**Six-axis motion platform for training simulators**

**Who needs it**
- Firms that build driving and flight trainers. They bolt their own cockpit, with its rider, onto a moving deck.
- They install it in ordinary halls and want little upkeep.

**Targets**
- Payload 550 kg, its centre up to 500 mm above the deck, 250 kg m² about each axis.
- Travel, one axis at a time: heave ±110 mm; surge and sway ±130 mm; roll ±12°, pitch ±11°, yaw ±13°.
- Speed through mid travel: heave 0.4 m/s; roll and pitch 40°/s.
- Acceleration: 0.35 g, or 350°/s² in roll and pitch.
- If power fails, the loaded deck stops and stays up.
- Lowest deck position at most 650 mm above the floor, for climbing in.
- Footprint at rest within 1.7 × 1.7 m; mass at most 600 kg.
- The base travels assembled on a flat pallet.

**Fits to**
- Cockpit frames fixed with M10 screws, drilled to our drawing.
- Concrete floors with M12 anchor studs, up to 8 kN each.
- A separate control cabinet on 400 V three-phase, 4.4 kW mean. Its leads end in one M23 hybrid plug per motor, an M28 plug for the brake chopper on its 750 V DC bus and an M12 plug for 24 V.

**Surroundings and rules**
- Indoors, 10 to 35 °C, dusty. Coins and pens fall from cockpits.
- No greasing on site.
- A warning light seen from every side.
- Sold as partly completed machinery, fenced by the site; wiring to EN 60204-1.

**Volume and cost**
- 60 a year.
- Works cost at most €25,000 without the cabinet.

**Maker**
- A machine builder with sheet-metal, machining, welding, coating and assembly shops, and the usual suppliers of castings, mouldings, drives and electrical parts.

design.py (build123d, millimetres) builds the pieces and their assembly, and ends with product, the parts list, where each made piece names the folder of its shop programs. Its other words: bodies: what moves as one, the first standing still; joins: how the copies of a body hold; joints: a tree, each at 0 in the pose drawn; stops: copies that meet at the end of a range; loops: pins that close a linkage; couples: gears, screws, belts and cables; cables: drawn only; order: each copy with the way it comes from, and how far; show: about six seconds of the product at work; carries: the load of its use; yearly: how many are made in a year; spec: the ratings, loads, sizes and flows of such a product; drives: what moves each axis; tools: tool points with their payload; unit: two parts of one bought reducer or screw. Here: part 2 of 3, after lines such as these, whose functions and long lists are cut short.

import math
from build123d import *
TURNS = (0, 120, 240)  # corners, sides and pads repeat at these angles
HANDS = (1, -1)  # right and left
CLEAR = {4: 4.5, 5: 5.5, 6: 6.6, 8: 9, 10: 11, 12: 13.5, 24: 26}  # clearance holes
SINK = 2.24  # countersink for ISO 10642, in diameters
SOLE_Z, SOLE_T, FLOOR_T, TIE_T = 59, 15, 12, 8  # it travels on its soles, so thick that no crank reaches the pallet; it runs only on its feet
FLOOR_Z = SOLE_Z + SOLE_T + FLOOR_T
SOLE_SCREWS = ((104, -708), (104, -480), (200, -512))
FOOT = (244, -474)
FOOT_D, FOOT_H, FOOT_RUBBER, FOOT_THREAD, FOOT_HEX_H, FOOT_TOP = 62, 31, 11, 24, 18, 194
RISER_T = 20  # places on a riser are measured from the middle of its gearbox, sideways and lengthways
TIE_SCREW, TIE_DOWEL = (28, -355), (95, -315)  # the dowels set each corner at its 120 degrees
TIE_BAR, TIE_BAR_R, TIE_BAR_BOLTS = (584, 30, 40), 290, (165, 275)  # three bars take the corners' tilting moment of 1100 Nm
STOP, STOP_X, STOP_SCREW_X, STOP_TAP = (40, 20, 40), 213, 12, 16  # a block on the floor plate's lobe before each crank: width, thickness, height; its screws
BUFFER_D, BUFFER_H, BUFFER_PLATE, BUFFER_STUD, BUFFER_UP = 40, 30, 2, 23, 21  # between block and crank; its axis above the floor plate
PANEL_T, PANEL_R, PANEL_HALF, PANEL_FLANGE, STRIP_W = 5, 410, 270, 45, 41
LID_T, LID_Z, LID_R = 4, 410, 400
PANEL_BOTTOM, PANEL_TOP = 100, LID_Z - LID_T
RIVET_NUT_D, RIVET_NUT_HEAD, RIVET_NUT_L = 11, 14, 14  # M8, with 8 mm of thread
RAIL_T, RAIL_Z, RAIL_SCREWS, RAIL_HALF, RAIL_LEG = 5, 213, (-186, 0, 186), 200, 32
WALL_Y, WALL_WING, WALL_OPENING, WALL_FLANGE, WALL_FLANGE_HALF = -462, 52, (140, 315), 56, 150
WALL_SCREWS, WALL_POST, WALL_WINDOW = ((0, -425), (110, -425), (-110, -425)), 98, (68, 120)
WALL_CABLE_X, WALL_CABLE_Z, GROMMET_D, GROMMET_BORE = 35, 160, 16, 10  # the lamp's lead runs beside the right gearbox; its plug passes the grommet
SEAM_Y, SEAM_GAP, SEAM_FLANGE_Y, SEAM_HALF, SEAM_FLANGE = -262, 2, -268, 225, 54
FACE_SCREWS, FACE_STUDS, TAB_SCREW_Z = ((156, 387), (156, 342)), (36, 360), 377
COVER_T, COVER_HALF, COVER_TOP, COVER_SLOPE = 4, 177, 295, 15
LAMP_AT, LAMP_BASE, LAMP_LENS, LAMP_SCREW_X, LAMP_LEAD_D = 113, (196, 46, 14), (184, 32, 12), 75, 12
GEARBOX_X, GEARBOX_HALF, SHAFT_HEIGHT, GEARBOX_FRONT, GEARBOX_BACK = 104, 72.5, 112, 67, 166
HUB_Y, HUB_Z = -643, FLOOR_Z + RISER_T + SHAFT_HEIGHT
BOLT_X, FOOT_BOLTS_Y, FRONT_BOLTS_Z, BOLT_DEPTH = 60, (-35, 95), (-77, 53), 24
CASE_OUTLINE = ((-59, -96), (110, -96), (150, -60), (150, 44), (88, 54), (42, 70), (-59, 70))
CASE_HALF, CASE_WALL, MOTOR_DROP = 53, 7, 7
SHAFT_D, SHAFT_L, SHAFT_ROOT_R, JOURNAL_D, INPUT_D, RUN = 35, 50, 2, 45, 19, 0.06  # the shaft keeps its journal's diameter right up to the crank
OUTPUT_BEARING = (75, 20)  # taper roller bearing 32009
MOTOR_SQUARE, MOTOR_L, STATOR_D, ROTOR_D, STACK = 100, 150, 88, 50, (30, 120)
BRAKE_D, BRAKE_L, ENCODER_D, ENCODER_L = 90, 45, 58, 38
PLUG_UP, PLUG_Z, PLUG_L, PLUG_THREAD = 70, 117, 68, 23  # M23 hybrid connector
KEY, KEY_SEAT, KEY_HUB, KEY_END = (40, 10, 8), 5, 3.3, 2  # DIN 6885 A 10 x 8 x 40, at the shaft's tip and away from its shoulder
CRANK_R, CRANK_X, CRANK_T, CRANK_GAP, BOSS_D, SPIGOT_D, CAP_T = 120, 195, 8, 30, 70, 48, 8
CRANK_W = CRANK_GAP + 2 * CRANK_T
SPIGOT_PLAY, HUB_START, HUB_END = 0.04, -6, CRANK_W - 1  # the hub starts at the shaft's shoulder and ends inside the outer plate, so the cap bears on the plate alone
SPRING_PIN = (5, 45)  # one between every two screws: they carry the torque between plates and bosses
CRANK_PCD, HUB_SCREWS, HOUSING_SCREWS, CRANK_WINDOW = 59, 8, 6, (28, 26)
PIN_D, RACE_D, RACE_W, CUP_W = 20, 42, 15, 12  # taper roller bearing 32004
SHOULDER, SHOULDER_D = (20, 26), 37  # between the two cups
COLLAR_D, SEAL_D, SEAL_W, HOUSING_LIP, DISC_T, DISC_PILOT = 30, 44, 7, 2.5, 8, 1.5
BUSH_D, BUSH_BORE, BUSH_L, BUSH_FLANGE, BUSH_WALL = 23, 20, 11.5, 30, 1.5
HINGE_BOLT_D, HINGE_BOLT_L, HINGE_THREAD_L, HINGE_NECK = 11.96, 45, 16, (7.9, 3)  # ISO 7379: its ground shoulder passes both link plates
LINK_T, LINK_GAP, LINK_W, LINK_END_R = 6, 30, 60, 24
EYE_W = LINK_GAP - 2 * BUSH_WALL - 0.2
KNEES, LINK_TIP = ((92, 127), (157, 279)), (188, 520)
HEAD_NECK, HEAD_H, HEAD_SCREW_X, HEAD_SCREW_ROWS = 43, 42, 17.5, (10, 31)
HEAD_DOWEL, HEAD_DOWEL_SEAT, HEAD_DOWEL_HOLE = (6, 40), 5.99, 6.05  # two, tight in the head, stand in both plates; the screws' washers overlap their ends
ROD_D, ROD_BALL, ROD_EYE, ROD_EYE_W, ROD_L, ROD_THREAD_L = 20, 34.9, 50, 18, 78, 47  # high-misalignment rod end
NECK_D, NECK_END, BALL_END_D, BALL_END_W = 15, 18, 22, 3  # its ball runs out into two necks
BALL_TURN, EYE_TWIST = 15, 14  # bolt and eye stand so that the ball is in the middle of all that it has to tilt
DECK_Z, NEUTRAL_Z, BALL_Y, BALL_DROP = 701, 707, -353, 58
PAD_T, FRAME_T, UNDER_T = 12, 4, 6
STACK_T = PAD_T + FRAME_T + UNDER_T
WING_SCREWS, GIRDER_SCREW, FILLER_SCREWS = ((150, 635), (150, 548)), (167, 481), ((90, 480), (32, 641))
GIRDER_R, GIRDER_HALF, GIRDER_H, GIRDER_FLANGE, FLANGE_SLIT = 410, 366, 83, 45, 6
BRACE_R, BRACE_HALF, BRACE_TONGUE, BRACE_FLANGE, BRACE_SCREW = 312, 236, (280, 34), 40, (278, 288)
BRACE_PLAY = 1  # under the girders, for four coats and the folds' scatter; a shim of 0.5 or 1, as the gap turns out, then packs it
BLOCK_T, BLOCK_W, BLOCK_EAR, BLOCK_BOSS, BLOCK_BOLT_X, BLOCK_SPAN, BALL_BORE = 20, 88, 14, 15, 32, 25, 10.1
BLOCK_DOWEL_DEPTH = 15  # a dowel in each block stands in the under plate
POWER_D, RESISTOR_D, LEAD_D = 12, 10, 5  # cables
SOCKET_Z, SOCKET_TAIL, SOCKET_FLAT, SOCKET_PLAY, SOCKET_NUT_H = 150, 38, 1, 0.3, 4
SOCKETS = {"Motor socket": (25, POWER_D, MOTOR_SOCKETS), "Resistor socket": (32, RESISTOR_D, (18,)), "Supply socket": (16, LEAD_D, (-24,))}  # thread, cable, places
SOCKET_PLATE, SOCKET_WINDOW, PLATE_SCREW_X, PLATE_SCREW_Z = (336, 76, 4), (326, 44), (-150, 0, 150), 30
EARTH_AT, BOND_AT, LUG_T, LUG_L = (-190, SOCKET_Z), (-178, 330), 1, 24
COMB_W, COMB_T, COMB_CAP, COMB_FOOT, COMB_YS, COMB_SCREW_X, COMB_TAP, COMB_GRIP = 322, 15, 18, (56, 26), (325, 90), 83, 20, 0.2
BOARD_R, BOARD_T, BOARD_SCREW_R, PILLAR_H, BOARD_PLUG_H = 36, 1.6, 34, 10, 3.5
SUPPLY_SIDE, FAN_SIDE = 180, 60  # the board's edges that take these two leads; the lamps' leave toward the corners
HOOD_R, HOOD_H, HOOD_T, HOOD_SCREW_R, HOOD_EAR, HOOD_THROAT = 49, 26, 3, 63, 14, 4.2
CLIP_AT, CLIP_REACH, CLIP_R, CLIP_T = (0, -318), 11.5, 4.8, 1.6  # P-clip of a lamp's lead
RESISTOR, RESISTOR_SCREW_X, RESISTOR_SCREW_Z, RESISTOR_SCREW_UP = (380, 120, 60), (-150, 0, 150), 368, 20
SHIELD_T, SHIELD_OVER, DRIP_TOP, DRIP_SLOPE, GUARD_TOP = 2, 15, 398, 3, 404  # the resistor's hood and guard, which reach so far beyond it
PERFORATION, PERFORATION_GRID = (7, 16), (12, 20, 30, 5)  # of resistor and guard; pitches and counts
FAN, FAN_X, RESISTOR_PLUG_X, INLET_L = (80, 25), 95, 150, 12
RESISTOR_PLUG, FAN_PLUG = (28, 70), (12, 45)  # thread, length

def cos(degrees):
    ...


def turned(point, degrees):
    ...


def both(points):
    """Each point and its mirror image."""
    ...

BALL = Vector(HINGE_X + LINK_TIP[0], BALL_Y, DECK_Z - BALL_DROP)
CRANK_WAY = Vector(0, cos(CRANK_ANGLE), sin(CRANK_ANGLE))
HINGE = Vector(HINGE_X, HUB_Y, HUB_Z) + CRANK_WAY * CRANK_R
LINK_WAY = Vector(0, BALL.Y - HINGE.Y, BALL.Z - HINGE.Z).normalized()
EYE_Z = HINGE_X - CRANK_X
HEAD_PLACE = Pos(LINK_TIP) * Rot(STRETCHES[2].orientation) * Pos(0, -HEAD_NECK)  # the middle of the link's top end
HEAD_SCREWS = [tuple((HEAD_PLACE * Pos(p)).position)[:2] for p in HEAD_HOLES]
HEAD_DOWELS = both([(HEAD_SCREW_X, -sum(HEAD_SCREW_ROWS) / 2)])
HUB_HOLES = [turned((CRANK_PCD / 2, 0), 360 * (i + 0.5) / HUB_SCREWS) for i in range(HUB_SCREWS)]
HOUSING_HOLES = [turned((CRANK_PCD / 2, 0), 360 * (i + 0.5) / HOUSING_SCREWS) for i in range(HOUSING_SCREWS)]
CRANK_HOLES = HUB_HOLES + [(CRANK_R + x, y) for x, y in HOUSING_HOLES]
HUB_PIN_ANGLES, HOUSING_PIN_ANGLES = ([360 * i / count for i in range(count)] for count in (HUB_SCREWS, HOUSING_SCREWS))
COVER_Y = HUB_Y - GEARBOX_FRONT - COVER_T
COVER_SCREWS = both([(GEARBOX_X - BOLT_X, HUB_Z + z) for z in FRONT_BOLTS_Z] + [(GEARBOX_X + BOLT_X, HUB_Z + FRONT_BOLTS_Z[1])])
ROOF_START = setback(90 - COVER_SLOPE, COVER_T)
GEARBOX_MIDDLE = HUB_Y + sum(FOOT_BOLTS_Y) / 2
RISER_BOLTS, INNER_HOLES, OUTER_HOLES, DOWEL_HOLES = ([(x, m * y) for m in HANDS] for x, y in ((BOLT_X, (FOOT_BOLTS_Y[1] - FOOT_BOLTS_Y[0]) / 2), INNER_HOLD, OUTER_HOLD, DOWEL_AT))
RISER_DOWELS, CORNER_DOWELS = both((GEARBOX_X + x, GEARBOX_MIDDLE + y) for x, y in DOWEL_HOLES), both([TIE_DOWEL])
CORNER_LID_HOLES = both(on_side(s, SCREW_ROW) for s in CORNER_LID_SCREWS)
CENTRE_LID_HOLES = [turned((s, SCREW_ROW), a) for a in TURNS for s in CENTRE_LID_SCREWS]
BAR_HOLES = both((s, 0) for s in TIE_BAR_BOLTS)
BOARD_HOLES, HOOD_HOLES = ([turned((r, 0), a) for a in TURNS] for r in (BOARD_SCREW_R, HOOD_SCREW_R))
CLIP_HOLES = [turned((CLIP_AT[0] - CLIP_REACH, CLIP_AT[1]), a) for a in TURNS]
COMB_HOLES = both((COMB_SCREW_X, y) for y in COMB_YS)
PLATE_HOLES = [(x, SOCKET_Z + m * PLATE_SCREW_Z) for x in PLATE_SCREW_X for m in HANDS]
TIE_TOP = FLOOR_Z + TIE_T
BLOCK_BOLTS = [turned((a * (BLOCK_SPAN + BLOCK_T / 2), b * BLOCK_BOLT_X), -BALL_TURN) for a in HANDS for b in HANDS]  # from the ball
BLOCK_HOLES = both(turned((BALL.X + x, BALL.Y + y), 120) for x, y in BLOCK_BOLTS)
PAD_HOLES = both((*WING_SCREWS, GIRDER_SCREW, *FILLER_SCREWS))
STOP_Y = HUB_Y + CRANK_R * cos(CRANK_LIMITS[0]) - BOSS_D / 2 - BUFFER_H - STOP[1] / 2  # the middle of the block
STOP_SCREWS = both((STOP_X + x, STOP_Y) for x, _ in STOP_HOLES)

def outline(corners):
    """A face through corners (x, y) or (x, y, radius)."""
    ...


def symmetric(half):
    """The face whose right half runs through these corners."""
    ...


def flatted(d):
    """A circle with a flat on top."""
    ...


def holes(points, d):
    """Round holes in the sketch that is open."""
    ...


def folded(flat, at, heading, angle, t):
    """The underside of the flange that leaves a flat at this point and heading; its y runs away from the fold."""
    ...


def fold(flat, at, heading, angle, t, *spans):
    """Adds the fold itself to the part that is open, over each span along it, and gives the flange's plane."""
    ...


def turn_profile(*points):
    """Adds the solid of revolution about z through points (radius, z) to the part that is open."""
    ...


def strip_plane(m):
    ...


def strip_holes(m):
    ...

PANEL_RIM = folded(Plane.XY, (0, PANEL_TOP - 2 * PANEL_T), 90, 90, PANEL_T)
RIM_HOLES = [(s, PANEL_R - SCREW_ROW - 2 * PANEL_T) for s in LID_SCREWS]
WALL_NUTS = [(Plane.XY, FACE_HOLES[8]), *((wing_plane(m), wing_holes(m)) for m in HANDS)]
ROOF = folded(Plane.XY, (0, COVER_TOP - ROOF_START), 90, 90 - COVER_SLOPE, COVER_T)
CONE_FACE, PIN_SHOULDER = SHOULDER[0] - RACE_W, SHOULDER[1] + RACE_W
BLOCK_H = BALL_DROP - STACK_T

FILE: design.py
def resistor_shield(top, slope, reach):
    """Its leg is clamped behind the resistor and lies on z = 0, with y the height above the floor; its roof reaches over the resistor."""
    t, half = SHIELD_T, RESISTOR[0] / 2 + SHIELD_OVER
    with BuildPart() as shield:
        with BuildSketch():
            add(symmetric(((half, LID_Z - SEAM_FLANGE, 4), (half, top - 2 * t))))
            holes([(x, RESISTOR_SCREW_Z) for x in RESISTOR_SCREW_X], CLEAR[5])
        extrude(amount=t)
        with BuildSketch(fold(Plane.XY, (0, top - 2 * t), 90, 90 + slope, t, (-half, half))):
            add(symmetric(((half, 0), (half, reach, 6))))
        extrude(amount=t)
    return shield.part


def make_resistor_hood():  # sheds what falls through the lid beyond the resistor; the fans' air leaves under its front and ends
    return resistor_shield(DRIP_TOP, DRIP_SLOPE, RESISTOR[1] + SHIELD_OVER - SHIELD_T)


def make_resistor_guard():
    """It lies close under the lid's slots, and keeps fingers off the warm hood."""
    reach = RESISTOR[1] + SHIELD_OVER
    with BuildPart() as guard:
        add(resistor_shield(GUARD_TOP, 0, reach))
        with BuildSketch(folded(Plane.XY, (0, GUARD_TOP - 2 * SHIELD_T), 90, 90, SHIELD_T)):
            with Locations((0, reach / 2 + 6)):
                with GridLocations(*PERFORATION_GRID):
                    SlotOverall(*PERFORATION[::-1], rotation=90)
        extrude(amount=SHIELD_T, mode=Mode.SUBTRACT)
    return guard.part


def cable_seats():
    """Half of each seat lies in the comb and half in its cap, which meet on y = 0."""
    for _, d, places in SOCKETS.values():
        holes([(x, 0) for x in places], d - COMB_GRIP)


COMB_H = SOCKET_Z - TIE_TOP


def make_cable_comb():  # it stands on two feet, and the small leads pass under it
    inner, outer, under = COMB_SCREW_X - COMB_FOOT[0] / 2, COMB_SCREW_X + COMB_FOOT[0] / 2, COMB_FOOT[1] - COMB_H
    with BuildPart() as comb:
        with BuildSketch():
            add(symmetric(((inner, under, 8), (inner, -COMB_H), (outer, -COMB_H), (outer, under, 8), (COMB_W / 2, under, 6), (COMB_W / 2, 0))))
            cable_seats()
        extrude(amount=COMB_T)
        with Locations(*[Location((m * COMB_SCREW_X, y, COMB_T / 2), (tilt, 0, 0)) for m in HANDS for y, tilt in ((0, -90), (-COMB_H, 90))]):
            Hole(3, COMB_TAP)
    return comb.part


def make_comb_cap():
    with BuildPart() as cap:
        with BuildSketch():
            add(symmetric(((COMB_W / 2, 0), (COMB_W / 2, COMB_CAP, 6))))
            cable_seats()
        extrude(amount=COMB_T)
        with Locations(*[Location((m * COMB_SCREW_X, COMB_CAP, COMB_T / 2), (-90, 0, 0)) for m in HANDS]):
            Hole(CLEAR[6] / 2)
    return cap.part


BOARD_CORNERS = [turned((BOARD_R / cos(30), 0), 60 * i) for i in range(6)]
LEAD_H = PILLAR_H + BOARD_T + BOARD_PLUG_H  # the leads leave the board level, this far above the tie plate


def make_lamp_board():  # shares 24 V among three lamps and the resistor's fans
    with BuildPart() as board:
        with BuildSketch():
            Polygon(*BOARD_CORNERS, align=None)
            holes(BOARD_HOLES, 4.3)
        extrude(amount=BOARD_T)
    return board.part


def make_board_hood():  # keeps what falls through the lid off the board; each lead snaps into a keyhole
    with BuildPart() as hood:
        with BuildSketch():
            RegularPolygon(HOOD_R, 6, major_radius=False)
        extrude(amount=HOOD_H)
        chamfer(hood.edges().group_by(Axis.Z)[-1], HOOD_T / 2)
        with BuildSketch():  # ears
            with PolarLocations(HOOD_SCREW_R - HOOD_EAR / 2, 3):
                SlotCenterToCenter(HOOD_EAR, HOOD_EAR)
            holes(HOOD_HOLES, CLEAR[4])
        extrude(amount=HOOD_T)
        with BuildSketch():
            RegularPolygon(HOOD_R - HOOD_T, 6, major_radius=False)
        extrude(amount=HOOD_H - HOOD_T, mode=Mode.SUBTRACT)
        for a in (*TURNS, SUPPLY_SIDE, FAN_SIDE):
            with BuildSketch(Plane.XZ.rotated((0, 0, a))):
                add(symmetric(((LEAD_D / 2 + 1, 0), (HOOD_THROAT / 2, LEAD_H - LEAD_D), (HOOD_THROAT / 2, LEAD_H))))
                with Locations((0, LEAD_H)):
                    Circle(LEAD_D / 2)
            extrude(amount=HOOD_R, mode=Mode.SUBTRACT)
    return hood.part


# ---------------------------------------------------------------- bought gearmotor: the case about its output axis, the motor along z from its flange
CASE_THREADS = ([((m * BOLT_X, y, -SHAFT_HEIGHT), (0, 0, 1)) for m in HANDS for y in FOOT_BOLTS_Y]
                + [((m * BOLT_X, -GEARBOX_FRONT, z), (0, 1, 0)) for m in HANDS for z in FRONT_BOLTS_Z])
BEARING_X = GEARBOX_HALF - 8 - OUTPUT_BEARING[1]
CRANK_OFFSET, KEY_MIDDLE = CRANK_X - GEARBOX_X, HUB_START + SHAFT_L - KEY_END - KEY[0] / 2
SHAFT_SHOULDER, SHAFT_END, SHAFT_TAP = CRANK_OFFSET + HUB_START, CRANK_OFFSET + HUB_START + SHAFT_L, 28


def make_gearbox_case():
    with BuildPart() as case:
        with BuildSketch(Plane.YZ):
            add(outline([(*p, 14) for p in CASE_OUTLINE]))
        extrude(amount=CASE_HALF, both=True)
        fillet(case.edges().group_by(Axis.X)[0] + case.edges().group_by(Axis.X)[-1], 6)
        for m in HANDS:
            for x0, corners in ((46, ((-64, -99, 3), (-41, -99, 3), (-41, 71, 3), (-64, 71, 3))),  # front foot
                                (38, ((-GEARBOX_FRONT, -97, 2), (-43, -97, 2), (-43, -54, 2), (-GEARBOX_FRONT, -54, 2))),
                                (38, ((-GEARBOX_FRONT, 37, 2), (-43, 37, 2), (-43, 68, 2), (-GEARBOX_FRONT, 68, 2))),
                                (40, ((-55, -SHAFT_HEIGHT), (115, -SHAFT_HEIGHT), (115, -86, 4), (-55, -86, 4)))):  # bottom foot
                with BuildSketch(Plane.YZ.offset(m * x0)):
                    add(outline(corners))
                extrude(amount=m * (GEARBOX_HALF - x0))
            with BuildSketch(Plane.XZ.offset(GEARBOX_FRONT)):  # the lower pad's inner corner is cut off
                add(outline(((m * 38, -54), (m * 46, -54), (m * 38, -62))))
            extrude(amount=-GEARBOX_FRONT - CASE_OUTLINE[0][0], mode=Mode.SUBTRACT)
            with BuildSketch(Plane.YZ.offset(m * 50)):  # side cover and bearing boss
                add(outline(((-50, -70, 6), (68, -70, 6), (68, 28, 16), (36, 60, 16), (-50, 60, 6))))
            extrude(amount=m * 15)
            with BuildSketch(Plane.YZ.offset(m * 50)):
                Circle(48)
            extrude(amount=m * (GEARBOX_HALF - 51))
        with BuildSketch(Plane.XZ.offset(-GEARBOX_BACK)):  # motor flange
            with Locations((0, -MOTOR_DROP)):
                RectangleRounded(MOTOR_SQUARE + 6, MOTOR_SQUARE + 6, 12)
        extrude(amount=24)
        with BuildSketch(Plane.XY.offset(68)):  # breather
            with Locations((0, 20)):
                RegularPolygon(8, 6)
        extrude(amount=12)
        with BuildSketch(Plane.YZ):  # oil room
            add(outline([(*p, 14) for p in CASE_OUTLINE]))
            offset(amount=-CASE_WALL / 2)
        extrude(amount=36, both=True, mode=Mode.SUBTRACT)
        with Locations(Rot(0, 90, 0)):
            Cylinder(OUTPUT_BEARING[0] / 2, 2 * (BEARING_X + OUTPUT_BEARING[1]), mode=Mode.SUBTRACT)
            Cylinder(JOURNAL_D / 2 + RUN, 2 * GEARBOX_HALF, mode=Mode.SUBTRACT)
        with Locations(Location((0, GEARBOX_BACK, -MOTOR_DROP), (-90, 0, 0))):
            Hole(INPUT_D / 2 + RUN, 30)
        for point, way in CASE_THREADS:
            with Locations(Plane(point, z_dir=-Vector(way))):
                Hole(5, BOLT_DEPTH)
    return case.part


def ring(bore, outside, width):
    with BuildPart() as part:
        turn_profile((bore / 2, 0), (outside / 2, 0), (outside / 2, width), (bore / 2, width))
    return part.part


def make_output_bearing():
    return ring(JOURNAL_D + RUN, *OUTPUT_BEARING)


def make_output_shaft():
    """With its bevel wheel."""
    r, seat = JOURNAL_D / 2, SHAFT_D / 2
    with BuildPart() as shaft:
        with BuildSketch(Plane.XZ):
            add(outline(((0, -GEARBOX_HALF + 1), (r, -GEARBOX_HALF + 1), (r, -BEARING_X + 0.1), (r + 4, -BEARING_X + 0.1), (r + 4, 22), (34, 22), (34, 11), (56, 16), (56, 30),
                         (r + 4, 30), (r + 4, BEARING_X - 0.1), (r, BEARING_X - 0.1), (r, SHAFT_SHOULDER), (seat, SHAFT_SHOULDER, SHAFT_ROOT_R), (seat, SHAFT_END - 1),
                         (seat - 1, SHAFT_END), (0, SHAFT_END))))
        revolve(axis=Axis.Z)
        with BuildSketch(Plane((seat - KEY_SEAT, 0, CRANK_OFFSET + KEY_MIDDLE), x_dir=(0, 0, 1), z_dir=(1, 0, 0))):
            SlotOverall(*KEY[:2])
        extrude(amount=KEY[2], mode=Mode.SUBTRACT)
        with Locations((0, 0, SHAFT_END)):
            Hole(6, SHAFT_TAP)
    return shaft.part


def make_input_pinion():
    with BuildPart() as pinion:
        turn_profile((0, 35 - GEARBOX_BACK), (10, 35 - GEARBOX_BACK), (14.6, 55 - GEARBOX_BACK), (INPUT_D / 2, 58 - GEARBOX_BACK), (INPUT_D / 2, 0), (0, 0))
    return pinion.part


def make_motor_housing():
    """Its rear can covers brake and encoder, whose leads run inside to the one socket."""
    can = BRAKE_L + ENCODER_L + 2
    with BuildPart() as housing:
        with BuildSketch():
            RectangleRounded(MOTOR_SQUARE, MOTOR_SQUARE, 8)
        extrude(amount=12)
        with BuildSketch():
            Rectangle(MOTOR_SQUARE, MOTOR_SQUARE)
            Rectangle(MOTOR_SQUARE - 2, MOTOR_SQUARE - 2, rotation=45, mode=Mode.INTERSECT)
        extrude(amount=MOTOR_L)
        with BuildSketch(Plane.XY.offset(12)):  # flange bolts
            with PolarLocations(57.5, 4, 45):
                RegularPolygon(6.5, 6)
        extrude(amount=6)
        r = BRAKE_D / 2 + 1
        turn_profile((r, MOTOR_L), (r + 2, MOTOR_L), (r + 2, MOTOR_L + can), (r, MOTOR_L + can + 2), (0, MOTOR_L + can + 2), (0, MOTOR_L + can), (r, MOTOR_L + can))
        with Locations((0, PLUG_UP - 5, PLUG_Z - 13)):  # angled socket
            Box(28, 40, 26)
        with Locations((0, PLUG_UP, PLUG_Z + INLET_L / 2)):
            Cylinder(PLUG_THREAD / 2, INLET_L)
        with Locations((0, 0, MOTOR_L / 2)):
            Cylinder(STATOR_D / 2, MOTOR_L - 30, mode=Mode.SUBTRACT)
            Cylinder(INPUT_D / 2 + RUN / 2, MOTOR_L, mode=Mode.SUBTRACT)
    return housing.part


def make_motor_stator():
    a, b = STACK
    r = ROTOR_D / 2 + 0.7
    with BuildPart() as stator:
        turn_profile((r, a), (r + 3, a), (r + 3, a - 12), (39, a - 12), (39, a), (STATOR_D / 2, a), (STATOR_D / 2, b), (39, b), (39, b + 12), (r + 3, b + 12), (r + 3, b), (r, b))
    return stator.part


def make_motor_rotor():
    r, end = INPUT_D / 2, MOTOR_L + BRAKE_L + ENCODER_L - 10
    with BuildPart() as rotor:
        turn_profile((0, 0), (r, 0), (r, 15.1), (r + 3, 15.1), (r + 3, STACK[0]), (ROTOR_D / 2, STACK[0]), (ROTOR_D / 2, STACK[1]), (r + 3, STACK[1]), (r + 3, MOTOR_L - 15.1),
                     (r, MOTOR_L - 15.1), (r, MOTOR_L), (7, MOTOR_L), (7, end), (0, end))
    return rotor.part


def make_brake():
    with BuildPart() as brake:
        turn_profile((12, 0), (BRAKE_D / 2, 0), (BRAKE_D / 2, BRAKE_L), (12, BRAKE_L), (12, 14.2), (35, 14.2), (35, 6.8), (12, 6.8))
    return brake.part


def make_brake_disc():
    return ring(14, 66, 7)


def make_encoder():
    r = ENCODER_D / 2
    with BuildPart() as encoder:
        turn_profile((7 + RUN, 0), (r, 0), (r, ENCODER_L - 2), (r - 2, ENCODER_L), (0, ENCODER_L), (0, ENCODER_L - 8), (r - 3, ENCODER_L - 8), (r - 3, 12), (7 + RUN, 12))
    return encoder.part


def make_encoder_disc():
    return ring(14, 44, 2)


# ---------------------------------------------------------------- other bought parts
def cable_plug(thread, length):
    r = thread / 2
    with BuildPart() as plug:
        turn_profile((r, 0), (r + 2, 0), (r + 2, 20), (r + 0.5, 21), (r + 0.5, length - 16), (r - 2, length - 12), (r - 2, length), (0, length), (0, INLET_L), (r, INLET_L))
    return plug.part


def panel_socket(name):
    """It comes from behind its plate, with its flange on z = 0, and its cable leaves by the gland at the tail."""
    d, lead, _ = SOCKETS[name]
    r, barrel = d / 2, SOCKET_PLATE[2] + SOCKET_NUT_H + 2
    with BuildPart() as socket:
        turn_profile((0, -SOCKET_TAIL), (lead / 2 + 2, -SOCKET_TAIL), (r - 1, 8 - SOCKET_TAIL), (r - 1, -3), (r + 2.5, -3), (r + 2.5, 0), (0, 0))
        with BuildSketch():
            add(flatted(d))
        extrude(amount=barrel)
        turn_profile((r - 3, barrel), (r - 1.5, barrel), (r - 1.5, barrel + INLET_L), (r - 3, barrel + INLET_L))
    return socket.part


def socket_nut(name):
    r = SOCKETS[name][0] / 2
    with BuildPart() as part:
        with BuildSketch():
            RegularPolygon(r + 2.5, 6, major_radius=False, rotation=30)
            Circle(r, mode=Mode.SUBTRACT)
        extrude(amount=SOCKET_NUT_H)
    return part.part


RESISTOR_INLETS = [Plane((m * RESISTOR_PLUG_X, RESISTOR[1], 0), z_dir=(0, 1, 0)).location for m in HANDS]  # power; fans and cut-out


def make_braking_resistor():
    """Its back, with three tapped holes, lies on y = 0; two fans blow up through it."""
    length, depth, height = RESISTOR
    with BuildPart() as resistor:
        with Locations((0, depth / 2, 0)):
            Box(*RESISTOR)
        with Locations((0, depth / 2 + 6, 0)):
            Box(length - 4, depth - 16, height - 4, mode=Mode.SUBTRACT)
            with GridLocations(1, 32, 1, 3):  # wound tubes
                Cylinder(11, length - 4, rotation=(0, 90, 0))
        with BuildSketch(Plane.XY.offset(height / 2)):  # perforations
            with Locations((0, depth / 2 + 6)):
                with GridLocations(*PERFORATION_GRID):
                    Rectangle(*PERFORATION)
        extrude(amount=-2, mode=Mode.SUBTRACT)
        fans = both([(FAN_X, depth / 2 + 6)])
        with BuildSketch(Plane.XY.offset(-height / 2)):
            with Locations(*fans):
                RectangleRounded(FAN[0], FAN[0], 5)
        extrude(amount=-FAN[1])
        with BuildSketch(Plane.XY.offset(2 - height / 2)):  # their guards
            with Locations(*fans):
                Circle(FAN[0] / 2 - 2)
                Circle(FAN[0] / 4, mode=Mode.SUBTRACT)
                with GridLocations(9, 1, 8, 1):
                    Rectangle(1.5, FAN[0], mode=Mode.SUBTRACT)
        extrude(amount=-FAN[1] - 2, mode=Mode.SUBTRACT)
        for inlet, (d, _) in zip(RESISTOR_INLETS, (RESISTOR_PLUG, FAN_PLUG)):
            with Locations(inlet * Pos(0, 0, INLET_L / 2)):
                Cylinder(d / 2, INLET_L)
        with Locations(*[Location((x, 0, RESISTOR_SCREW_UP), (90, 0, 0)) for x in RESISTOR_SCREW_X]):
            Hole(2.5, 12)
    return resistor.part


def make_lamp_base():
    with BuildPart() as base:
        with BuildSketch():
            RectangleRounded(*LAMP_BASE[:2], 10)
        extrude(amount=LAMP_BASE[2])
        fillet(base.edges().group_by(Axis.Z)[-1], 5)
        Cylinder(LAMP_LEAD_D / 2, 8, align=(Align.CENTER, Align.CENTER, Align.MAX))  # grommet round the lead
        with Locations(*[Location((m * LAMP_SCREW_X, 0, 0), (180, 0, 0)) for m in HANDS]):
            Hole(2.5, 11)
    return base.part


def make_lamp_lens():
    with BuildPart() as lens:
        with BuildSketch():
            RectangleRounded(*LAMP_LENS[:2], 5)
        extrude(amount=LAMP_LENS[2] - 2)
        chamfer(lens.edges().group_by(Axis.Z)[-1], 2)
        with Locations((0, 0, LAMP_LENS[2] - 1)):  # one facet over each LED
            with GridLocations(10.5, 12, 17, 2):
                Cone(4.5, 1.5, 2)
    return lens.part


def make_foot_rubber():
    r = FOOT_D / 2
    with BuildPart() as rubber:
        turn_profile((0, 0), (r - 1, 0), (r, 1), (r, FOOT_RUBBER - 1), (r - 3, FOOT_RUBBER), (0, FOOT_RUBBER))
    return rubber.part


def make_foot_pad():
    r = FOOT_D / 2
    with BuildPart() as pad:
        turn_profile((0, FOOT_RUBBER), (r - 3, FOOT_RUBBER), (r - 3, 13), (r, 14), (r, FOOT_H - 2), (r - 2, FOOT_H), (10, FOOT_H), (10, 16), (0, 16))
    return pad.part


def make_foot_stem():
    r = FOOT_THREAD / 2
    with BuildPart() as stem:
        turn_profile((0, 16), (10, 16), (10, FOOT_H), (r, FOOT_H), (r, FOOT_TOP - 2), (r - 2, FOOT_TOP), (0, FOOT_TOP))
        with BuildSketch(Plane.XY.offset(FOOT_H)):
            RegularPolygon(18, 6, major_radius=False)
        extrude(amount=FOOT_HEX_H)
    return stem.part


def make_buffer_plate():
    """It seats on z = 0, and its M8 stud points down."""
    with BuildPart() as plate:
        turn_profile((0, -BUFFER_STUD), (3, -BUFFER_STUD), (4, 1 - BUFFER_STUD), (4, 0), (BUFFER_D / 2, 0), (BUFFER_D / 2, BUFFER_PLATE), (0, BUFFER_PLATE))
    return plate.part


def make_buffer_rubber():
    with BuildPart() as rubber:
        turn_profile((0, BUFFER_PLATE), (BUFFER_D / 2, BUFFER_PLATE), (BUFFER_D / 2, BUFFER_H), (0, BUFFER_H))
        fillet(rubber.edges().group_by(Axis.Z)[-1], 2)
    return rubber.part


def make_bearing_cup():
    """Its back lies on z = 0."""
    with BuildPart() as cup:
        turn_profile((16.5, 0), (RACE_D / 2 - 0.6, 0), (RACE_D / 2, 0.6), (RACE_D / 2, CUP_W), (19.5, CUP_W))
    return cup.part


def make_bearing_cone():
    """With the envelope of its rollers."""
    r = PIN_D / 2
    with BuildPart() as cone:
        turn_profile((r, 0), (13, 0), (13, 1), (16.7, 1), (19.45, CUP_W), (COLLAR_D / 2, CUP_W + 1), (COLLAR_D / 2, RACE_W), (r + 0.6, RACE_W), (r, RACE_W - 0.6))
    return cone.part


def make_lip_seal():
    r, outer = COLLAR_D / 2, SEAL_D / 2
    with BuildPart() as seal:
        turn_profile((r, 1.2), (r + 1.5, 0.5), (r + 2, SEAL_W - 1.2), (outer - 1.5, SEAL_W - 1.2), (outer - 1.5, 0), (outer, 0), (outer, SEAL_W), (r + 0.8, SEAL_W), (r, 2))
    return seal.part


def make_hinge_bush():
    r = BUSH_BORE / 2
    with BuildPart() as bush:
        turn_profile((r, BUSH_WALL - BUSH_L), (BUSH_D / 2 - 0.2, BUSH_WALL - BUSH_L), (BUSH_D / 2, BUSH_WALL - BUSH_L + 0.6), (BUSH_D / 2, 0), (BUSH_FLANGE / 2, 0),
                     (BUSH_FLANGE / 2, BUSH_WALL), (r + 0.8, BUSH_WALL), (r, BUSH_WALL - 0.8))
    return bush.part


def make_shaft_key():
    with BuildPart() as key:
        with BuildSketch():
            SlotOverall(*KEY[:2])
        extrude(amount=KEY[2])
        chamfer(key.edges().group_by(Axis.Z)[0] + key.edges().group_by(Axis.Z)[-1], 0.5)
    return key.part


def make_rod_end():
    """The ball's centre is the origin, its bore runs along y, the stud points down. The race is as wide as the eye."""
    r, root = ROD_D / 2, 4 - ROD_EYE / 2
    with BuildPart() as eye:
        Cylinder(ROD_EYE / 2, ROD_EYE_W, rotation=(90, 0, 0))
        fillet(eye.edges().filter_by(GeomType.CIRCLE), 3)
        turn_profile((0, root), (r - 2, root), (r, root - 6), (r, 1.5 - ROD_L), (r - 1.5, -ROD_L), (0, -ROD_L))
        Sphere(ROD_BALL / 2 + 0.03, mode=Mode.SUBTRACT)
    return eye.part


def make_rod_end_ball():
    """The sphere runs right down to the necks, so that the whole liner lies on it at full tilt."""
    neck, end = NECK_D / 2, BALL_END_D / 2
    half = ((neck, NECK_END), (end, BLOCK_SPAN - BALL_END_W), (end, BLOCK_SPAN), (0, BLOCK_SPAN))
    with BuildPart() as ball:
        Sphere(ROD_BALL / 2)
        turn_profile(*((r, -z) for r, z in reversed(half)), *half)
        Hole(BALL_BORE / 2)
    return ball.part

def make_pillar():
    with BuildPart() as pillar:
        with BuildSketch():
            RegularPolygon(3.5, 6, major_radius=False)
        extrude(amount=PILLAR_H)
        Cylinder(2, 8, align=(Align.CENTER, Align.CENTER, Align.MAX))
        with Locations((0, 0, PILLAR_H)):
            Hole(2, 8)
    return pillar.part


def dowel_pin(d, length):
    r, lead = d / 2 + 0.005, d / 5  # m6
    with BuildPart() as dowel:
        turn_profile((0, 0), (r - lead / 4, 0), (r, lead), (r, length - lead), (r - lead / 4, length), (0, length))
    return dowel.part


def make_hinge_bolt():
    """Its head bears on z = 0; a neck and an M10 thread follow the shoulder."""
    r, head, neck, end = HINGE_BOLT_D / 2, CAP_HEAD[12] / 2, HINGE_NECK[0] / 2, -HINGE_BOLT_L
    start, tip = end - HINGE_NECK[1], end - HINGE_THREAD_L
    with BuildPart() as bolt:
        turn_profile((0, tip), (4.2, tip), (5, tip + 0.8), (5, start), (neck, start), (neck, end), (r - 0.4, end), (r, end + 0.4), (r, 0), (head, 0), (head, 7.2), (head - 0.8, 8), (0, 8))
        hex_socket(HEX_KEY[8], 8, 4.9)
    return bolt.part


def make_lead_clip():
    with BuildPart() as clip:
        with BuildSketch(Plane.XZ):
            with Locations((CLIP_REACH, 0)):
                Rectangle(CLIP_REACH + 6, CLIP_T, align=(Align.MAX, Align.MIN))
            with Locations((CLIP_REACH, CLIP_R)):
                Circle(CLIP_R)
                Circle(LEAD_D / 2, mode=Mode.SUBTRACT)
        extrude(amount=6, both=True)
        Hole(CLEAR[5] / 2)
    return clip.part


def make_rivet_nut():
    r, head = RIVET_NUT_D / 2, RIVET_NUT_HEAD / 2
    with BuildPart() as nut:
        turn_profile((4.5, 0), (head, 0), (r, r - head), (r, 0.5 - RIVET_NUT_L), (r - 0.5, -RIVET_NUT_L), (4, -RIVET_NUT_L), (4, 8 - RIVET_NUT_L), (4.5, 8 - RIVET_NUT_L))
    return nut.part


def make_spring_pin():
    """Its slot faces y, along the load."""
    r = SPRING_PIN[0] / 2
    with BuildPart() as pin:
        turn_profile((r - 1, 0), (r - 0.5, 0), (r, -1), (r, 1 - SPRING_PIN[1]), (r - 0.5, -SPRING_PIN[1]), (r - 1, -SPRING_PIN[1]))
        Box(0.7, r, SPRING_PIN[1], align=(Align.CENTER, Align.MIN, Align.MAX), mode=Mode.SUBTRACT)
    return pin.part


def make_grommet():
    """Its tapered nose is pushed through the wall, and its bead springs out behind it."""
    r, groove = GROMMET_BORE / 2, GROMMET_D / 2
    with BuildPart() as grommet:
        turn_profile((r, -3), (groove - 0.8, -3), (groove + 0.8, 0), (groove, 0), (groove, PANEL_T), (groove + 2.5, PANEL_T), (groove + 2, PANEL_T + 2), (r, PANEL_T + 2))
    return grommet.part


def make_earth_lug():
    """Its barrel points along x."""
    with BuildPart() as lug:
        with BuildSketch():
            Circle(6)
            Rectangle(LUG_L, 5, align=(Align.MIN, Align.CENTER))
            holes([(0, 0)], 6.4)
        extrude(amount=LUG_T)
        with Locations((LUG_L - 5, 0, 3.4)):
            Cylinder(3.2, 10, rotation=(0, 90, 0))
    return lug.part


CAP_HEAD = {4: 7, 5: 8.5, 6: 10, 8: 13, 10: 16, 12: 18}
HEX_KEY = {4: 3, 5: 4, 6: 5, 8: 6, 10: 8, 12: 10}
FLATS = {6: 10, 8: 13, 10: 16, 12: 18, 20: 30, 24: 36}
WASHER = {8: (16, 1.6), 10: (20, 2)}  # captive under the head
LARGE_WASHER = {10: (10.5, 30, 2.5), 12: (13, 37, 3), 24: (25, 44, 4)}
NUT_H = {6: 5.2, 20: 10, 24: 21.5}  # M20: a thin nut
LOCK_NUT_H = {8: (6.8, 9.2)}
FLANGE_NUT = {8: (17.9, 13, 9.4), 10: (21.8, 15, 11.4)}  # DIN 6927: flange, flats, height


def hex_socket(across, top, depth):
    extrude(Face(Wire.make_polygon([(*turned((across / 2 / cos(30), 0), 60 * i), top) for i in range(6)])), -depth, mode=Mode.SUBTRACT)


def cap_screw(d, length, washer=False):
    outside, t = WASHER[d] if washer else (0, 0)
    r, tip = CAP_HEAD[d] / 2, t - length
    seat = ((outside / 2, 0), (outside / 2, t), (r, t)) if washer else ((r, 0),)
    with BuildPart() as screw:
        turn_profile((0, tip), (d / 2 - 0.6, tip), (d / 2, tip + 0.6), (d / 2, 0), *seat, (r, t + 0.9 * d), (r - 0.1 * d, t + d), (0, t + d))
        hex_socket(HEX_KEY[d], t + d, 0.55 * d)
    return screw.part


def button_screw(d, length):
    r, h = {5: 9.5, 8: 14}[d] / 2, 0.55 * d
    with BuildPart() as screw:
        turn_profile((0, -length), (d / 2 - 0.6, -length), (d / 2, 0.6 - length), (d / 2, 0), (r, 0), (r, 0.15 * h), (0.8 * r, 0.65 * h), (0.48 * r, h), (0, h))
        hex_socket(HEX_KEY[d] - 1, h, 0.3 * d)
    return screw.part


def sunk_screw(d, length):
    r = SINK * d / 2
    with BuildPart() as screw:
        turn_profile((0, -length), (0.4 * d, -length), (d / 2, 0.1 * d - length), (d / 2, d / 2 - r), (r, 0), (0, 0))
        hex_socket(5 * d // 8, 0, 0.4 * d)
    return screw.part


def hexagon(d, height):
    extrude(Face(Wire.make_polygon([turned((FLATS[d] / 2 / cos(30), 0), 60 * i) for i in range(6)])), height)


def hex_bolt(d, length):
    with BuildPart() as bolt:
        hexagon(d, 0.625 * d)
        turn_profile((0, -length), (d / 2 - 0.6, -length), (d / 2, 0.6 - length), (d / 2, 0), (0, 0))
    return bolt.part


def nut(d):
    with BuildPart() as part:
        hexagon(d, NUT_H[d])
        Hole(d / 2)
    return part.part


def lock_nut(d):
    body, top = LOCK_NUT_H[d]
    with BuildPart() as part:
        hexagon(d, body)
        turn_profile((0, body), (0.47 * FLATS[d], body), (0.4 * FLATS[d], top), (0, top))
        Hole(d / 2)
    return part.part


def flange_nut(d):
    flange, flats, height = FLANGE_NUT[d]
    r, crown = flange / 2, flats / 2 - 0.3
    with BuildPart() as part:
        with BuildSketch():
            RegularPolygon(flats / 2, 6, major_radius=False)
        extrude(amount=height - 2)
        turn_profile((0, 0), (r, 0), (r, 0.15 * d), (crown, 0.3 * d), (crown, height - 2), (crown - 1, height), (0, height))
        Hole(d / 2)
    return part.part


# ---------------------------------------------------------------- where each copy goes, in the order of assembly
# Every screw in a tapped hole or rivet nut goes in with medium threadlocker
PLACES, BODIES, JOINS, ORDER = {}, {"base": []}, [], []
LEGS = [(a, m) for a in TURNS for m in HANDS]
FLIP = Rot(180, 0, 0)


def place(piece, places, body="base"):
    """Notes copies of a piece, and gives their names."""
    known = PLACES.setdefault(piece, [])
    names = [f"{piece}-{len(known) + i + 1}" for i in range(len(places))]
    known += places
    BODIES.setdefault(body, []).extend(names)
    return names


def way(frame, local=(0, 0, 1)):
    return [round(v, 6) for v in (frame * Pos(local)).position - frame.position]


def spot(frame, local=(0, 0, 0)):
    return [round(v, 4) for v in (frame * Pos(local)).position]


def fit(steps, piece, places, travel, body="base", comes=None):
    """Places copies in one step; unless told otherwise, they come along their own z."""
    names = place(piece, places, body)
    steps.append({"put": names, "from": comes or way(places[0]), "travel": travel})
    return names


def group(steps, name, built, comes, travel):
    steps += [{"group": name, "steps": built}, {"put": ["@" + name], "from": comes, "travel": travel}]


def on(frame, points, z=0, flip=False):
    """Places on a frame, at height z; flipped ones point down."""
    return [frame * Pos(x, y, z) * (FLIP if flip else Location()) for x, y in points]


def leg_frame(leg, origin, x_dir, z_dir):
    """A frame given for the right-hand leg of the near corner, carried to this leg."""
    a, m = leg
    return Rot(0, 0, a) * Plane(*((m * v.X, v.Y, v.Z) for v in map(Vector, (origin, x_dir, z_dir)))).location


def crank_frame(leg):
    return leg_frame(leg, (CRANK_X, HUB_Y, HUB_Z), CRANK_WAY, (1, 0, 0))


def link_frame(leg):
    return leg_frame(leg, HINGE, (1, 0, 0), Vector(leg[1], 0, 0).cross(LINK_WAY))


def ball_frame(leg):
    """Its z runs along the ball's bolt, and its y points up."""
    return leg_frame(leg, BALL, Vector(turned((0, leg[1]), -BALL_TURN)), turned((1, 0), -BALL_TURN))


def motor_frame(leg):
    return Rot(0, 0, leg[0]) * Plane((leg[1] * GEARBOX_X, HUB_Y + GEARBOX_BACK, HUB_Z - MOTOR_DROP), (-1, 0, 0), (0, 1, 0)).location


def facing_out(a, y):
    """A sheet that stands at y on the near side, with its z inward and its y the height."""
    return Rot(0, 0, a) * Plane((0, y, 0), (-1, 0, 0), (0, 1, 0)).location


def lamp_frame(a):
    return facing_out(a, COVER_Y) * ROOF.location * Pos(0, LAMP_AT - ROOF_START) * FLIP


def fit_rivet_nuts(steps, sheet, frame, points):
    JOINS.extend([nut, sheet, "crimp"] for nut in fit(steps, "Rivet nut", on(frame, points, flip=True), 20))  # upset behind the sheet


def fit_crank(bench, n, leg):
    """It is built aside, and pressed on while its gearmotor is still on the bench."""
    crank, pin, steps = f"crank {n}", f"pin {n}", []
    hub = crank_frame(leg)
    seat, inward = hub * Pos(CRANK_R, 0), way(hub, (0, 0, -1))
    eye = leg_frame(leg, (CRANK_X, HINGE.Y, HINGE.Z), LINK_WAY, (1, 0, 0))
    outer, inner = seat * Pos(0, 0, SHOULDER[1]), seat * Pos(0, 0, SHOULDER[0]) * FLIP
    housing, = fit(steps, "Pin housing", [seat], 50, crank)
    for end in (outer, inner):
        JOINS.append([*fit(steps, "Bearing cup", [end], 30, crank), housing, "press"])
    fit(steps, "Crank plate", [hub], 30, crank, inward)
    boss, = fit(steps, "Crank hub", [hub], 50, crank)
    fit(steps, "Crank plate", [hub * Pos(0, 0, CRANK_W - CRANK_T)], 30, crank)
    for body, frame, angles in ((boss, hub, HUB_PIN_ANGLES), (housing, seat, HOUSING_PIN_ANGLES)):
        places = [frame * Rot(0, 0, a) * Pos(CRANK_PCD / 2, 0, (CRANK_W + SPRING_PIN[1]) / 2) for a in angles]
        JOINS.extend([part, body, "press"] for part in fit(steps, "Spring pin", places, 50, crank))
    fit(steps, "Crank screw", on(hub, CRANK_HOLES, flip=True), 26, crank)
    fit(steps, "Crank screw", on(seat, HOUSING_HOLES, CRANK_W), 26, crank)
    fit(steps, "Hub cap", [hub * Pos(0, 0, CRANK_W)], 20, crank)
    fit(steps, "Cap screw", on(hub, HUB_HOLES, CRANK_W + CAP_T), 35, crank)

    def cone_and_seal(end):
        fit(steps, "Bearing cone", [end], 30, pin)  # packed with 4 g of lithium EP2 grease, which also wets the seal's lip
        JOINS.append([*fit(steps, "Lip seal", [end * Pos(0, 0, SHOULDER[0] + HOUSING_LIP - SEAL_W)], 15, crank), housing, "press"])

    cone_and_seal(outer)
    pressed = []
    journal, = fit(pressed, "Crank pin", [eye], 50, pin)
    for m in HANDS:
        bush, = fit(pressed, "Hinge bush", [eye * Pos(0, m * EYE_W / 2, EYE_Z) * Rot(-90 * m, 0, 0)], 20, pin)
        JOINS.append([bush, journal, "press"])
    group(steps, f"pin {n}", pressed, way(eye), 50)
    fit(steps, "Cone spacer", [eye * Pos(0, 0, SHOULDER[0])], 35, pin, inward)
    cone_and_seal(inner)
    fit(steps, "Clamp disc", [eye * Pos(0, 0, CONE_FACE) * FLIP], 20, pin)
    fit(steps, "Pin screw", [eye * Pos(0, 0, CONE_FACE - DISC_T) * FLIP], 35, pin)
    fit(bench, "Shaft key", [hub * Pos(SHAFT_D / 2 - KEY_SEAT, 0, KEY_MIDDLE) * Rot(0, 90, 0)], 15, crank)
    group(bench, crank, steps, way(hub), 65)
    JOINS.append([boss, f"Output shaft-{n}", "press"])
    fit(bench, "Shaft bolt", [hub * Pos(0, 0, CRANK_W + CAP_T)], 35, crank)  # 25 Nm: it only keeps the hub against the shaft's shoulder


def fit_gearmotor(n, leg):
    case, motor, steps = Rot(0, 0, leg[0]) * Pos(leg[1] * GEARBOX_X, HUB_Y, HUB_Z), motor_frame(leg), []
    shaft = crank_frame(leg) * Pos(0, 0, -CRANK_OFFSET)
    outer = leg_frame(leg, (GEARBOX_X, GEARBOX_MIDDLE, FLOOR_Z), (1, 0, 0), (0, 0, 1))
    inner = outer * Rot(0, 0, 180)
    unit = [*place("Gearbox case", [case]), *place("Output bearing", [shaft * Pos(0, 0, BEARING_X), shaft * FLIP * Pos(0, 0, BEARING_X)]),
            *place("Output shaft", [shaft], f"crank {n}"), *place("Motor housing", [motor]), *place("Motor stator", [motor]),
            *place("Brake", [motor * Pos(0, 0, MOTOR_L)]), *place("Encoder", [motor * Pos(0, 0, MOTOR_L + BRAKE_L)])]
    for piece, z in (("Input pinion", 0), ("Motor rotor", 0), ("Brake disc", MOTOR_L + 7), ("Encoder disc", MOTOR_L + BRAKE_L + 20)):
        unit += place(piece, [motor * Pos(0, 0, z)], f"rotor {n}")
    steps.append({"put": unit})
    fit_crank(steps, n, leg)
    for piece, frame in (("Inner riser", inner), ("Outer riser", outer)):
        fit(steps, piece, [frame], 20, comes=[0, 0, -1])
        fit(steps, "Riser screw", on(frame, RISER_BOLTS, flip=True), 45)
    ORDER.extend([{"group": f"gearmotor {n}", "steps": steps}, {"put": [f"@gearmotor {n}"], "path": [[0, 0, 12], way(case, (0, -480, 0))]}])  # set down on its dowels
    fit(ORDER, "Gearbox bolt", on(inner, INNER_HOLES, RISER_T) + on(outer, OUTER_HOLES, RISER_T), 200)  # the one beside the cheek takes a bit 300 long


def fit_corner(k, a):
    corner, steps = Rot(0, 0, a), []
    floor, = fit(steps, "Floor plate", [corner * Pos(0, 0, SOLE_Z + SOLE_T)], 50)
    fit(steps, "Sole plate", [corner * Pos(0, 0, SOLE_Z)], 40, comes=[0, 0, -1])
    fit(steps, "Sole screw", on(corner, both(SOLE_SCREWS), SOLE_Z, True), 30)
    JOINS.extend([dowel, floor, "press"] for dowel in fit(steps, "Dowel", on(corner, RISER_DOWELS, SOLE_Z + SOLE_T), 25))
    stops = on(corner, both([(STOP_X, STOP_Y)]), FLOOR_Z)
    fit(steps, "Stop block", stops, 20)
    fit(steps, "Stop screw", on(corner, STOP_SCREWS, SOLE_Z + SOLE_T, True), 30)
    for stop in stops:
        seat = stop * Pos(0, STOP[1] / 2, BUFFER_UP) * Rot(-90, 0, 0)
        steps.append({"put": place("Buffer plate", [seat]) + place("Buffer rubber", [seat]), "from": way(seat), "travel": 30})
    face, fitted = facing_out(a, WALL_Y), []
    wall, = fit(fitted, "Corner wall", [face], 50)
    JOINS.append([*fit(fitted, "Grommet", [face * Pos(-WALL_CABLE_X, WALL_CABLE_Z)], 15), wall, "snap"])
    for frame, points in WALL_NUTS:
        fit_rivet_nuts(fitted, wall, face * frame.location, points)
    group(steps, f"wall {k + 1}", fitted, [0, 0, 1], 50)
    fit(steps, "Base screw", on(corner, WALL_SCREWS, FLOOR_Z + PANEL_T), 25)
    feet = on(corner, both([FOOT]))
    for foot in feet:
        steps.append({"put": [name for part in ("Foot rubber", "Foot pad", "Foot stem") for name in place(part, [foot])], "from": [0, 0, -1], "travel": 145})
    fit(steps, "Foot washer", on(corner, both([FOOT]), FLOOR_Z), 115)
    fit(steps, "Foot nut", on(corner, both([FOOT]), FLOOR_Z + LARGE_WASHER[24][2]), 115)
    group(ORDER, f"corner {k + 1}", steps, way(corner, (0, -1, 0)), 300)
    JOINS.extend([dowel, floor, "press"] for dowel in fit(ORDER, "Dowel", on(corner, CORNER_DOWELS, SOLE_Z + SOLE_T), 330))
    fit(ORDER, "Base screw", on(corner, both([TIE_SCREW]), TIE_TOP), 330)


BOND_LUG = Pos(*BOND_AT, TIE_TOP) * Rot(0, 0, 180)
REAR = facing_out(180, -PANEL_R)
STUD_LUG = REAR * Pos(*EARTH_AT, PANEL_T) * Rot(0, 0, 180)
COMBS = [Pos(0, y + COMB_T / 2, SOCKET_Z) * Rot(90, 0, 0) for y in COMB_YS]


def fit_floor():
    steps = []
    fit(steps, "Tie plate", [Pos(0, 0, FLOOR_Z)], 50)
    fit(steps, "Cable comb", COMBS, 30, comes=[0, 0, 1])
    fit(steps, "Comb screw", on(Location(), COMB_HOLES, FLOOR_Z, True), 30)
    fit(steps, "Earth lug", [BOND_LUG], 20)
    fit(steps, "Earth screw", [BOND_LUG * Pos(0, 0, LUG_T)], 20)
    fit(steps, "Pillar", on(Location(), BOARD_HOLES, TIE_TOP), 20)
    fit(steps, "Lamp board", [Pos(0, 0, TIE_TOP + PILLAR_H)], 30)
    fit(steps, "Board screw", on(Location(), BOARD_HOLES, TIE_TOP + PILLAR_H + BOARD_T), 15)
    group(ORDER, "tie plate", steps, [0, 0, 1], 100)


def fit_panel(k, a):
    panel, steps = facing_out(a + 180, -PANEL_R), []
    sheet, = fit(steps, "Side panel" if k else "Rear panel", [panel], 50)
    fit_rivet_nuts(steps, sheet, panel * PANEL_RIM.location, RIM_HOLES)
    fit(steps, "Panel rail", [panel * Pos(0, RAIL_Z, PANEL_T)], 60)
    fit(steps, "Button screw", on(panel, [(x, RAIL_Z) for x in RAIL_SCREWS], flip=True), 20)
    if not k:
        fit(steps, "Earth lug", [STUD_LUG], 20)
        fit(steps, "Earth stud", [STUD_LUG * Pos(0, 0, LUG_T)], 30)
        for z in (0, -NUT_H[6]):  # the lug of the site's earth goes between them
            fit(steps, "Earth nut", on(panel, [EARTH_AT], z, True), 25)
    group(ORDER, f"panel {k + 1}", steps, [0, 0, 1], 330)
    for m in HANDS:
        fit(ORDER, "Panel screw", on(panel * strip_plane(m).location, strip_holes(m), flip=True), 25)


def fit_harness():
    """Its leads are made and tested on the bench; their plugs go in through the rear panel's window, and the leads are laid in the open combs."""
    steps, thick = [], SOCKET_PLATE[2]
    fit(steps, "Socket plate", [REAR * Pos(0, 0, -thick)], 20)
    for name, (_, _, places) in SOCKETS.items():
        sockets = [REAR * Pos(x, SOCKET_Z) * Rot(0, 180, 0) for x in places]
        fit(steps, name, sockets, 30, comes=way(REAR))
        fit(steps, f"{name} nut", [socket * Pos(0, 0, thick) for socket in sockets], 25)
    group(ORDER, "harness", steps, way(REAR, (0, 0, -1)), 60)
    fit(ORDER, "Button screw", on(REAR, PLATE_HOLES, -thick, True), 20)
    fit(ORDER, "Comb cap", COMBS, 330, comes=[0, 0, 1])
    fit(ORDER, "Comb cap screw", on(Location(), COMB_HOLES, SOCKET_Z + COMB_CAP), 330)
    for leg in LEGS:
        fit(ORDER, "Motor plug", [motor_frame(leg) * Pos(0, PLUG_UP, PLUG_Z)], 20)


RESISTOR_PLACE = Rot(0, 0, TURNS[1]) * Pos(0, SEAM_FLANGE_Y + 2 * SHIELD_T, RESISTOR_SCREW_Z - RESISTOR_SCREW_UP)


def fit_cover(k, a):
    cover, lamp, steps = facing_out(a, COVER_Y), lamp_frame(a), []
    fit(steps, "Gearbox cover", [cover], 50)
    steps.append({"put": place("Lamp base", [lamp]) + place("Lamp lens", [lamp * Pos(0, 0, LAMP_BASE[2])]), "from": way(lamp), "travel": 40})
    fit(steps, "Button screw", on(lamp, both([(LAMP_SCREW_X, 0)]), -COVER_T, True), 20)
    group(ORDER, f"cover {k + 1}", steps, way(cover, (0, 0.8, -0.6)), 350)
    blanks = on(cover, both([(GEARBOX_X + BOLT_X, HUB_Z + FRONT_BOLTS_Z[0])]), COVER_T, True)  # these two only close spare holes of the gearboxes
    fit(ORDER, "Base screw", on(cover, COVER_SCREWS, flip=True) + blanks, 25)
    face = facing_out(a, WALL_Y - LID_T)
    fit(ORDER, "Tab washer", on(face, [(0, TAB_SCREW_Z)], -COVER_T, True), 10)
    fit(ORDER, "Tab screw", on(face, [(0, TAB_SCREW_Z)], -COVER_T - WASHER[8][1], True), 28)


def fit_corner_lid(k, a):
    corner, face, steps = Rot(0, 0, a), facing_out(a, WALL_Y - LID_T), []
    fit(steps, "Corner lid", [corner * Pos(0, 0, LID_Z) * Rot(0, 180, 0)], 120, comes=[0, 0, 1])
    if k == 1:
        fit(steps, "Resistor guard", [facing_out(a, SEAM_FLANGE_Y)], 30)
        fit(steps, "Resistor hood", [facing_out(a, SEAM_FLANGE_Y + SHIELD_T)], 150)
        fit(steps, "Braking resistor", [RESISTOR_PLACE], 150, comes=way(corner, (0, 1, 0)))
        fit(steps, "Resistor screw", on(facing_out(a, SEAM_FLANGE_Y - LID_T), [(x, RESISTOR_SCREW_Z) for x in RESISTOR_SCREW_X], flip=True), 20)
        group(ORDER, "resistor lid", steps, [0, 0, 1], 120)
        for piece, inlet in zip(("Resistor plug", "Fan plug"), RESISTOR_INLETS):
            fit(ORDER, piece, [RESISTOR_PLACE * inlet], 20)
    else:
        ORDER.extend(steps)
    fit(ORDER, "Panel screw", on(corner, CORNER_LID_HOLES, LID_Z), 25)
    fit(ORDER, "Washer screw", on(face, both(FACE_SCREWS), flip=True), 25)
    fit(ORDER, "Button screw", on(face, both([FACE_STUDS]), flip=True), 20)


def fit_link(n, leg):
    """All but the back plate is built on the bench; it goes into the crank pin's bushes with its sleeve, and the back plate closes the fork."""
    link, frame, steps = f"link {n}", link_frame(leg), []
    half, outside, thick = LINK_GAP / 2, LINK_GAP / 2 + LINK_T, LARGE_WASHER[12][2]
    front, back = (frame, frame * FLIP)[::leg[1]]  # their z points away from the link

    def plate(side):
        return [frame * Pos(0, 0, side * (half + outside) / 2 - LINK_T / 2)]

    def screws(into, side):
        fit(into, "Washer screw", on(frame, [*KNEES, *HEAD_SCREWS], side * outside, side < 0), 25, link)

    fit(steps, "Link plate", plate(leg[1]), 30, link)
    fit(steps, "Link spacer", on(frame, KNEES, -half), 45, link, way(back))
    pinned = []
    head, = fit(pinned, "Link head", [frame * HEAD_PLACE], 40, link)
    JOINS.extend([dowel, head, "press"] for dowel in fit(pinned, "Head dowel", on(frame * HEAD_PLACE, HEAD_DOWELS, -HEAD_DOWEL[1] / 2), 45, link))
    group(steps, f"head {n}", pinned, way(back), 40)
    screws(steps, leg[1])
    fit(steps, "Hinge washer", [front * Pos(0, 0, outside)], 15, link)
    fit(steps, "Hinge bolt", [front * Pos(0, 0, outside + thick)], 70, link)
    fit(steps, "Hinge sleeve", [back * Pos(0, 0, -half)], 65, link)
    stud, ball, locked = frame * HEAD_PLACE * Rot(-90, 0, 0), ball_frame(leg), []
    eye = stud * Pos(0, 0, HEAD_NECK) * Rot(0, 0, 90 - leg[1] * EYE_TWIST)
    locked.append({"put": place("Rod end", [eye], link) + place("Rod end ball", [ball], "top")})
    fit(locked, "Rod end nut", [stud], 50, link, way(stud, (0, 0, -1)))
    group(steps, f"rod end {n}", locked, way(stud), 40)
    for i, side in enumerate((Location(), Rot(0, 180, 0)), 2 * n - 1):  # both blocks stand with their dowels in a jig plate while their bolt is tightened
        seat, pinned = ball * side * Pos(0, 0, BLOCK_SPAN), []
        block, = fit(pinned, "Joint block", [seat], 30, "top")
        JOINS.append([*fit(pinned, "Dowel", [seat * Pos(0, BLOCK_H - BLOCK_DOWEL_DEPTH, BLOCK_T / 2) * Rot(-90, 0, 0)], 20, "top"), block, "press"])
        group(steps, f"block {i}", pinned, way(seat), 30)
    fit(steps, "Ball bolt", [ball * FLIP * Pos(0, 0, BLOCK_SPAN + BLOCK_T)], 125, "top")
    fit(steps, "Ball washer", [ball * Pos(0, 0, BLOCK_SPAN + BLOCK_T)], 24, "top")
    fit(steps, "Ball bolt nut", [ball * Pos(0, 0, BLOCK_SPAN + BLOCK_T + LARGE_WASHER[10][2])], 24, "top")
    group(ORDER, link, steps, way(front), 70)
    ORDER.append({"put": place("Link plate", plate(-leg[1]), link), "path": [way(back, (0, 0, 30)), way(frame, (250, 0, 0))]})
    fit(ORDER, "Hinge washer", [back * Pos(0, 0, outside)], 22, link)
    fit(ORDER, "Hinge nut", [back * Pos(0, 0, outside + thick)], 20, link)  # 50 Nm: 25 kN through plates and sleeve, steel on steel
    screws(ORDER, -leg[1])


def fit_top_frame():
    steps, top, middle = [], DECK_Z - PAD_T, DECK_Z - PAD_T - GIRDER_H / 2
    under = DECK_Z - STACK_T
    fit(steps, "Under plate", [Rot(0, 0, a) * Pos(0, 0, under) for a in TURNS], 30, "top")
    for a in TURNS:
        fit(steps, "Girder", [facing_out(a, -GIRDER_R) * Pos(0, middle)], 60, "top", way(Rot(0, 0, a), (0, -1, 0)))
    for a in TURNS:
        pad = Rot(0, 0, a)
        fit(steps, "Brace", [facing_out(a + 180, -BRACE_R) * Pos(0, middle - BRACE_PLAY / 2)], 100, "top")
        fit(steps, "Brace shim", on(pad, both([BRACE_SCREW]), top - GIRDER_H - BRACE_PLAY), 45, "top", way(pad, (0, -1, 0)))
        for head, nut, inner in ((top + FRAME_T, top - FRAME_T, -1), (top - GIRDER_H - BRACE_PLAY - FRAME_T, top - GIRDER_H + FRAME_T, 1)):
            fit(steps, "Brace screw", on(pad, both([BRACE_SCREW]), head, inner > 0), 25, "top")
            steps.append({"put": place("Frame nut", on(pad, both([BRACE_SCREW]), nut, inner < 0), "top"), "path": [[0, 0, inner * 20], way(pad, (0, -130, 0)), [0, 0, 100]]})
        fit(steps, "Pad filler", [pad * Pos(0, 0, top - FRAME_T)], 15, "top")
        fit(steps, "Pad", [pad * Pos(0, 0, top)], 30, "top")
        fit(steps, "Pad screw", on(pad, PAD_HOLES, DECK_Z), 40, "top")
        fit(steps, "Frame nut", on(pad, both((*WING_SCREWS, *FILLER_SCREWS)), under, True), 100, "top")
        steps.append({"put": place("Frame nut", on(pad, both([GIRDER_SCREW]), under, True), "top"), "path": [[0, 0, -20], way(pad, (0, -80, 0)), [0, 0, 100]]})
    group(ORDER, "top frame", steps, [0, 0, 1], 120)  # it hangs on a hoist, and each link in turn is swung under its pad
    for a in TURNS:
        fit(ORDER, "Block bolt", on(Rot(0, 0, a), BLOCK_HOLES, DECK_Z), 60, "top")
        for side in HANDS:  # the outer blocks' nuts come from outside, the inner ones' from the middle
            nuts = on(Rot(0, 0, a), BLOCK_HOLES[::side][:len(BLOCK_BOLTS)], under - BLOCK_EAR, True)
            ORDER.append({"put": place("Block nut", nuts, "top"), "path": [[0, 0, -16], way(Rot(0, 0, a), (0, side * 120, 0))]})


fit_floor()
for k, a in enumerate(TURNS):
    fit_corner(k, a)
for a in TURNS:
    bar = Rot(0, 0, a) * Pos(0, TIE_BAR_R, TIE_TOP)
    fit(ORDER, "Tie bar", [bar], 330)
    fit(ORDER, "Bar bolt", on(bar, BAR_HOLES, TIE_BAR[2]), 330)
for k, a in enumerate(TURNS):
    fit_panel(k, a)
for n, leg in enumerate(LEGS, 1):
    fit_gearmotor(n, leg)
fit_harness()
fit(ORDER, "Lead clip", [Rot(0, 0, a) * Pos(CLIP_AT[0] - CLIP_REACH, CLIP_AT[1], TIE_TOP) for a in TURNS], 330)
fit(ORDER, "Clip screw", on(Location(), CLIP_HOLES, TIE_TOP + CLIP_T), 330)
for k, a in enumerate(TURNS):
    fit_corner_lid(k, a)
    fit_cover(k, a)
fit(ORDER, "Board hood", [Pos(0, 0, TIE_TOP)], 330)  # over the leads, once they are plugged in
fit(ORDER, "Hood screw", on(Location(), HOOD_HOLES, TIE_TOP + HOOD_T), 330)
fit(ORDER, "Centre lid", [Pos(0, 0, PANEL_TOP)], 30)
fit(ORDER, "Panel screw", on(Location(), CENTRE_LID_HOLES, LID_Z), 25)
for n, leg in enumerate(LEGS, 1):
    fit_link(n, leg)
fit_top_frame()
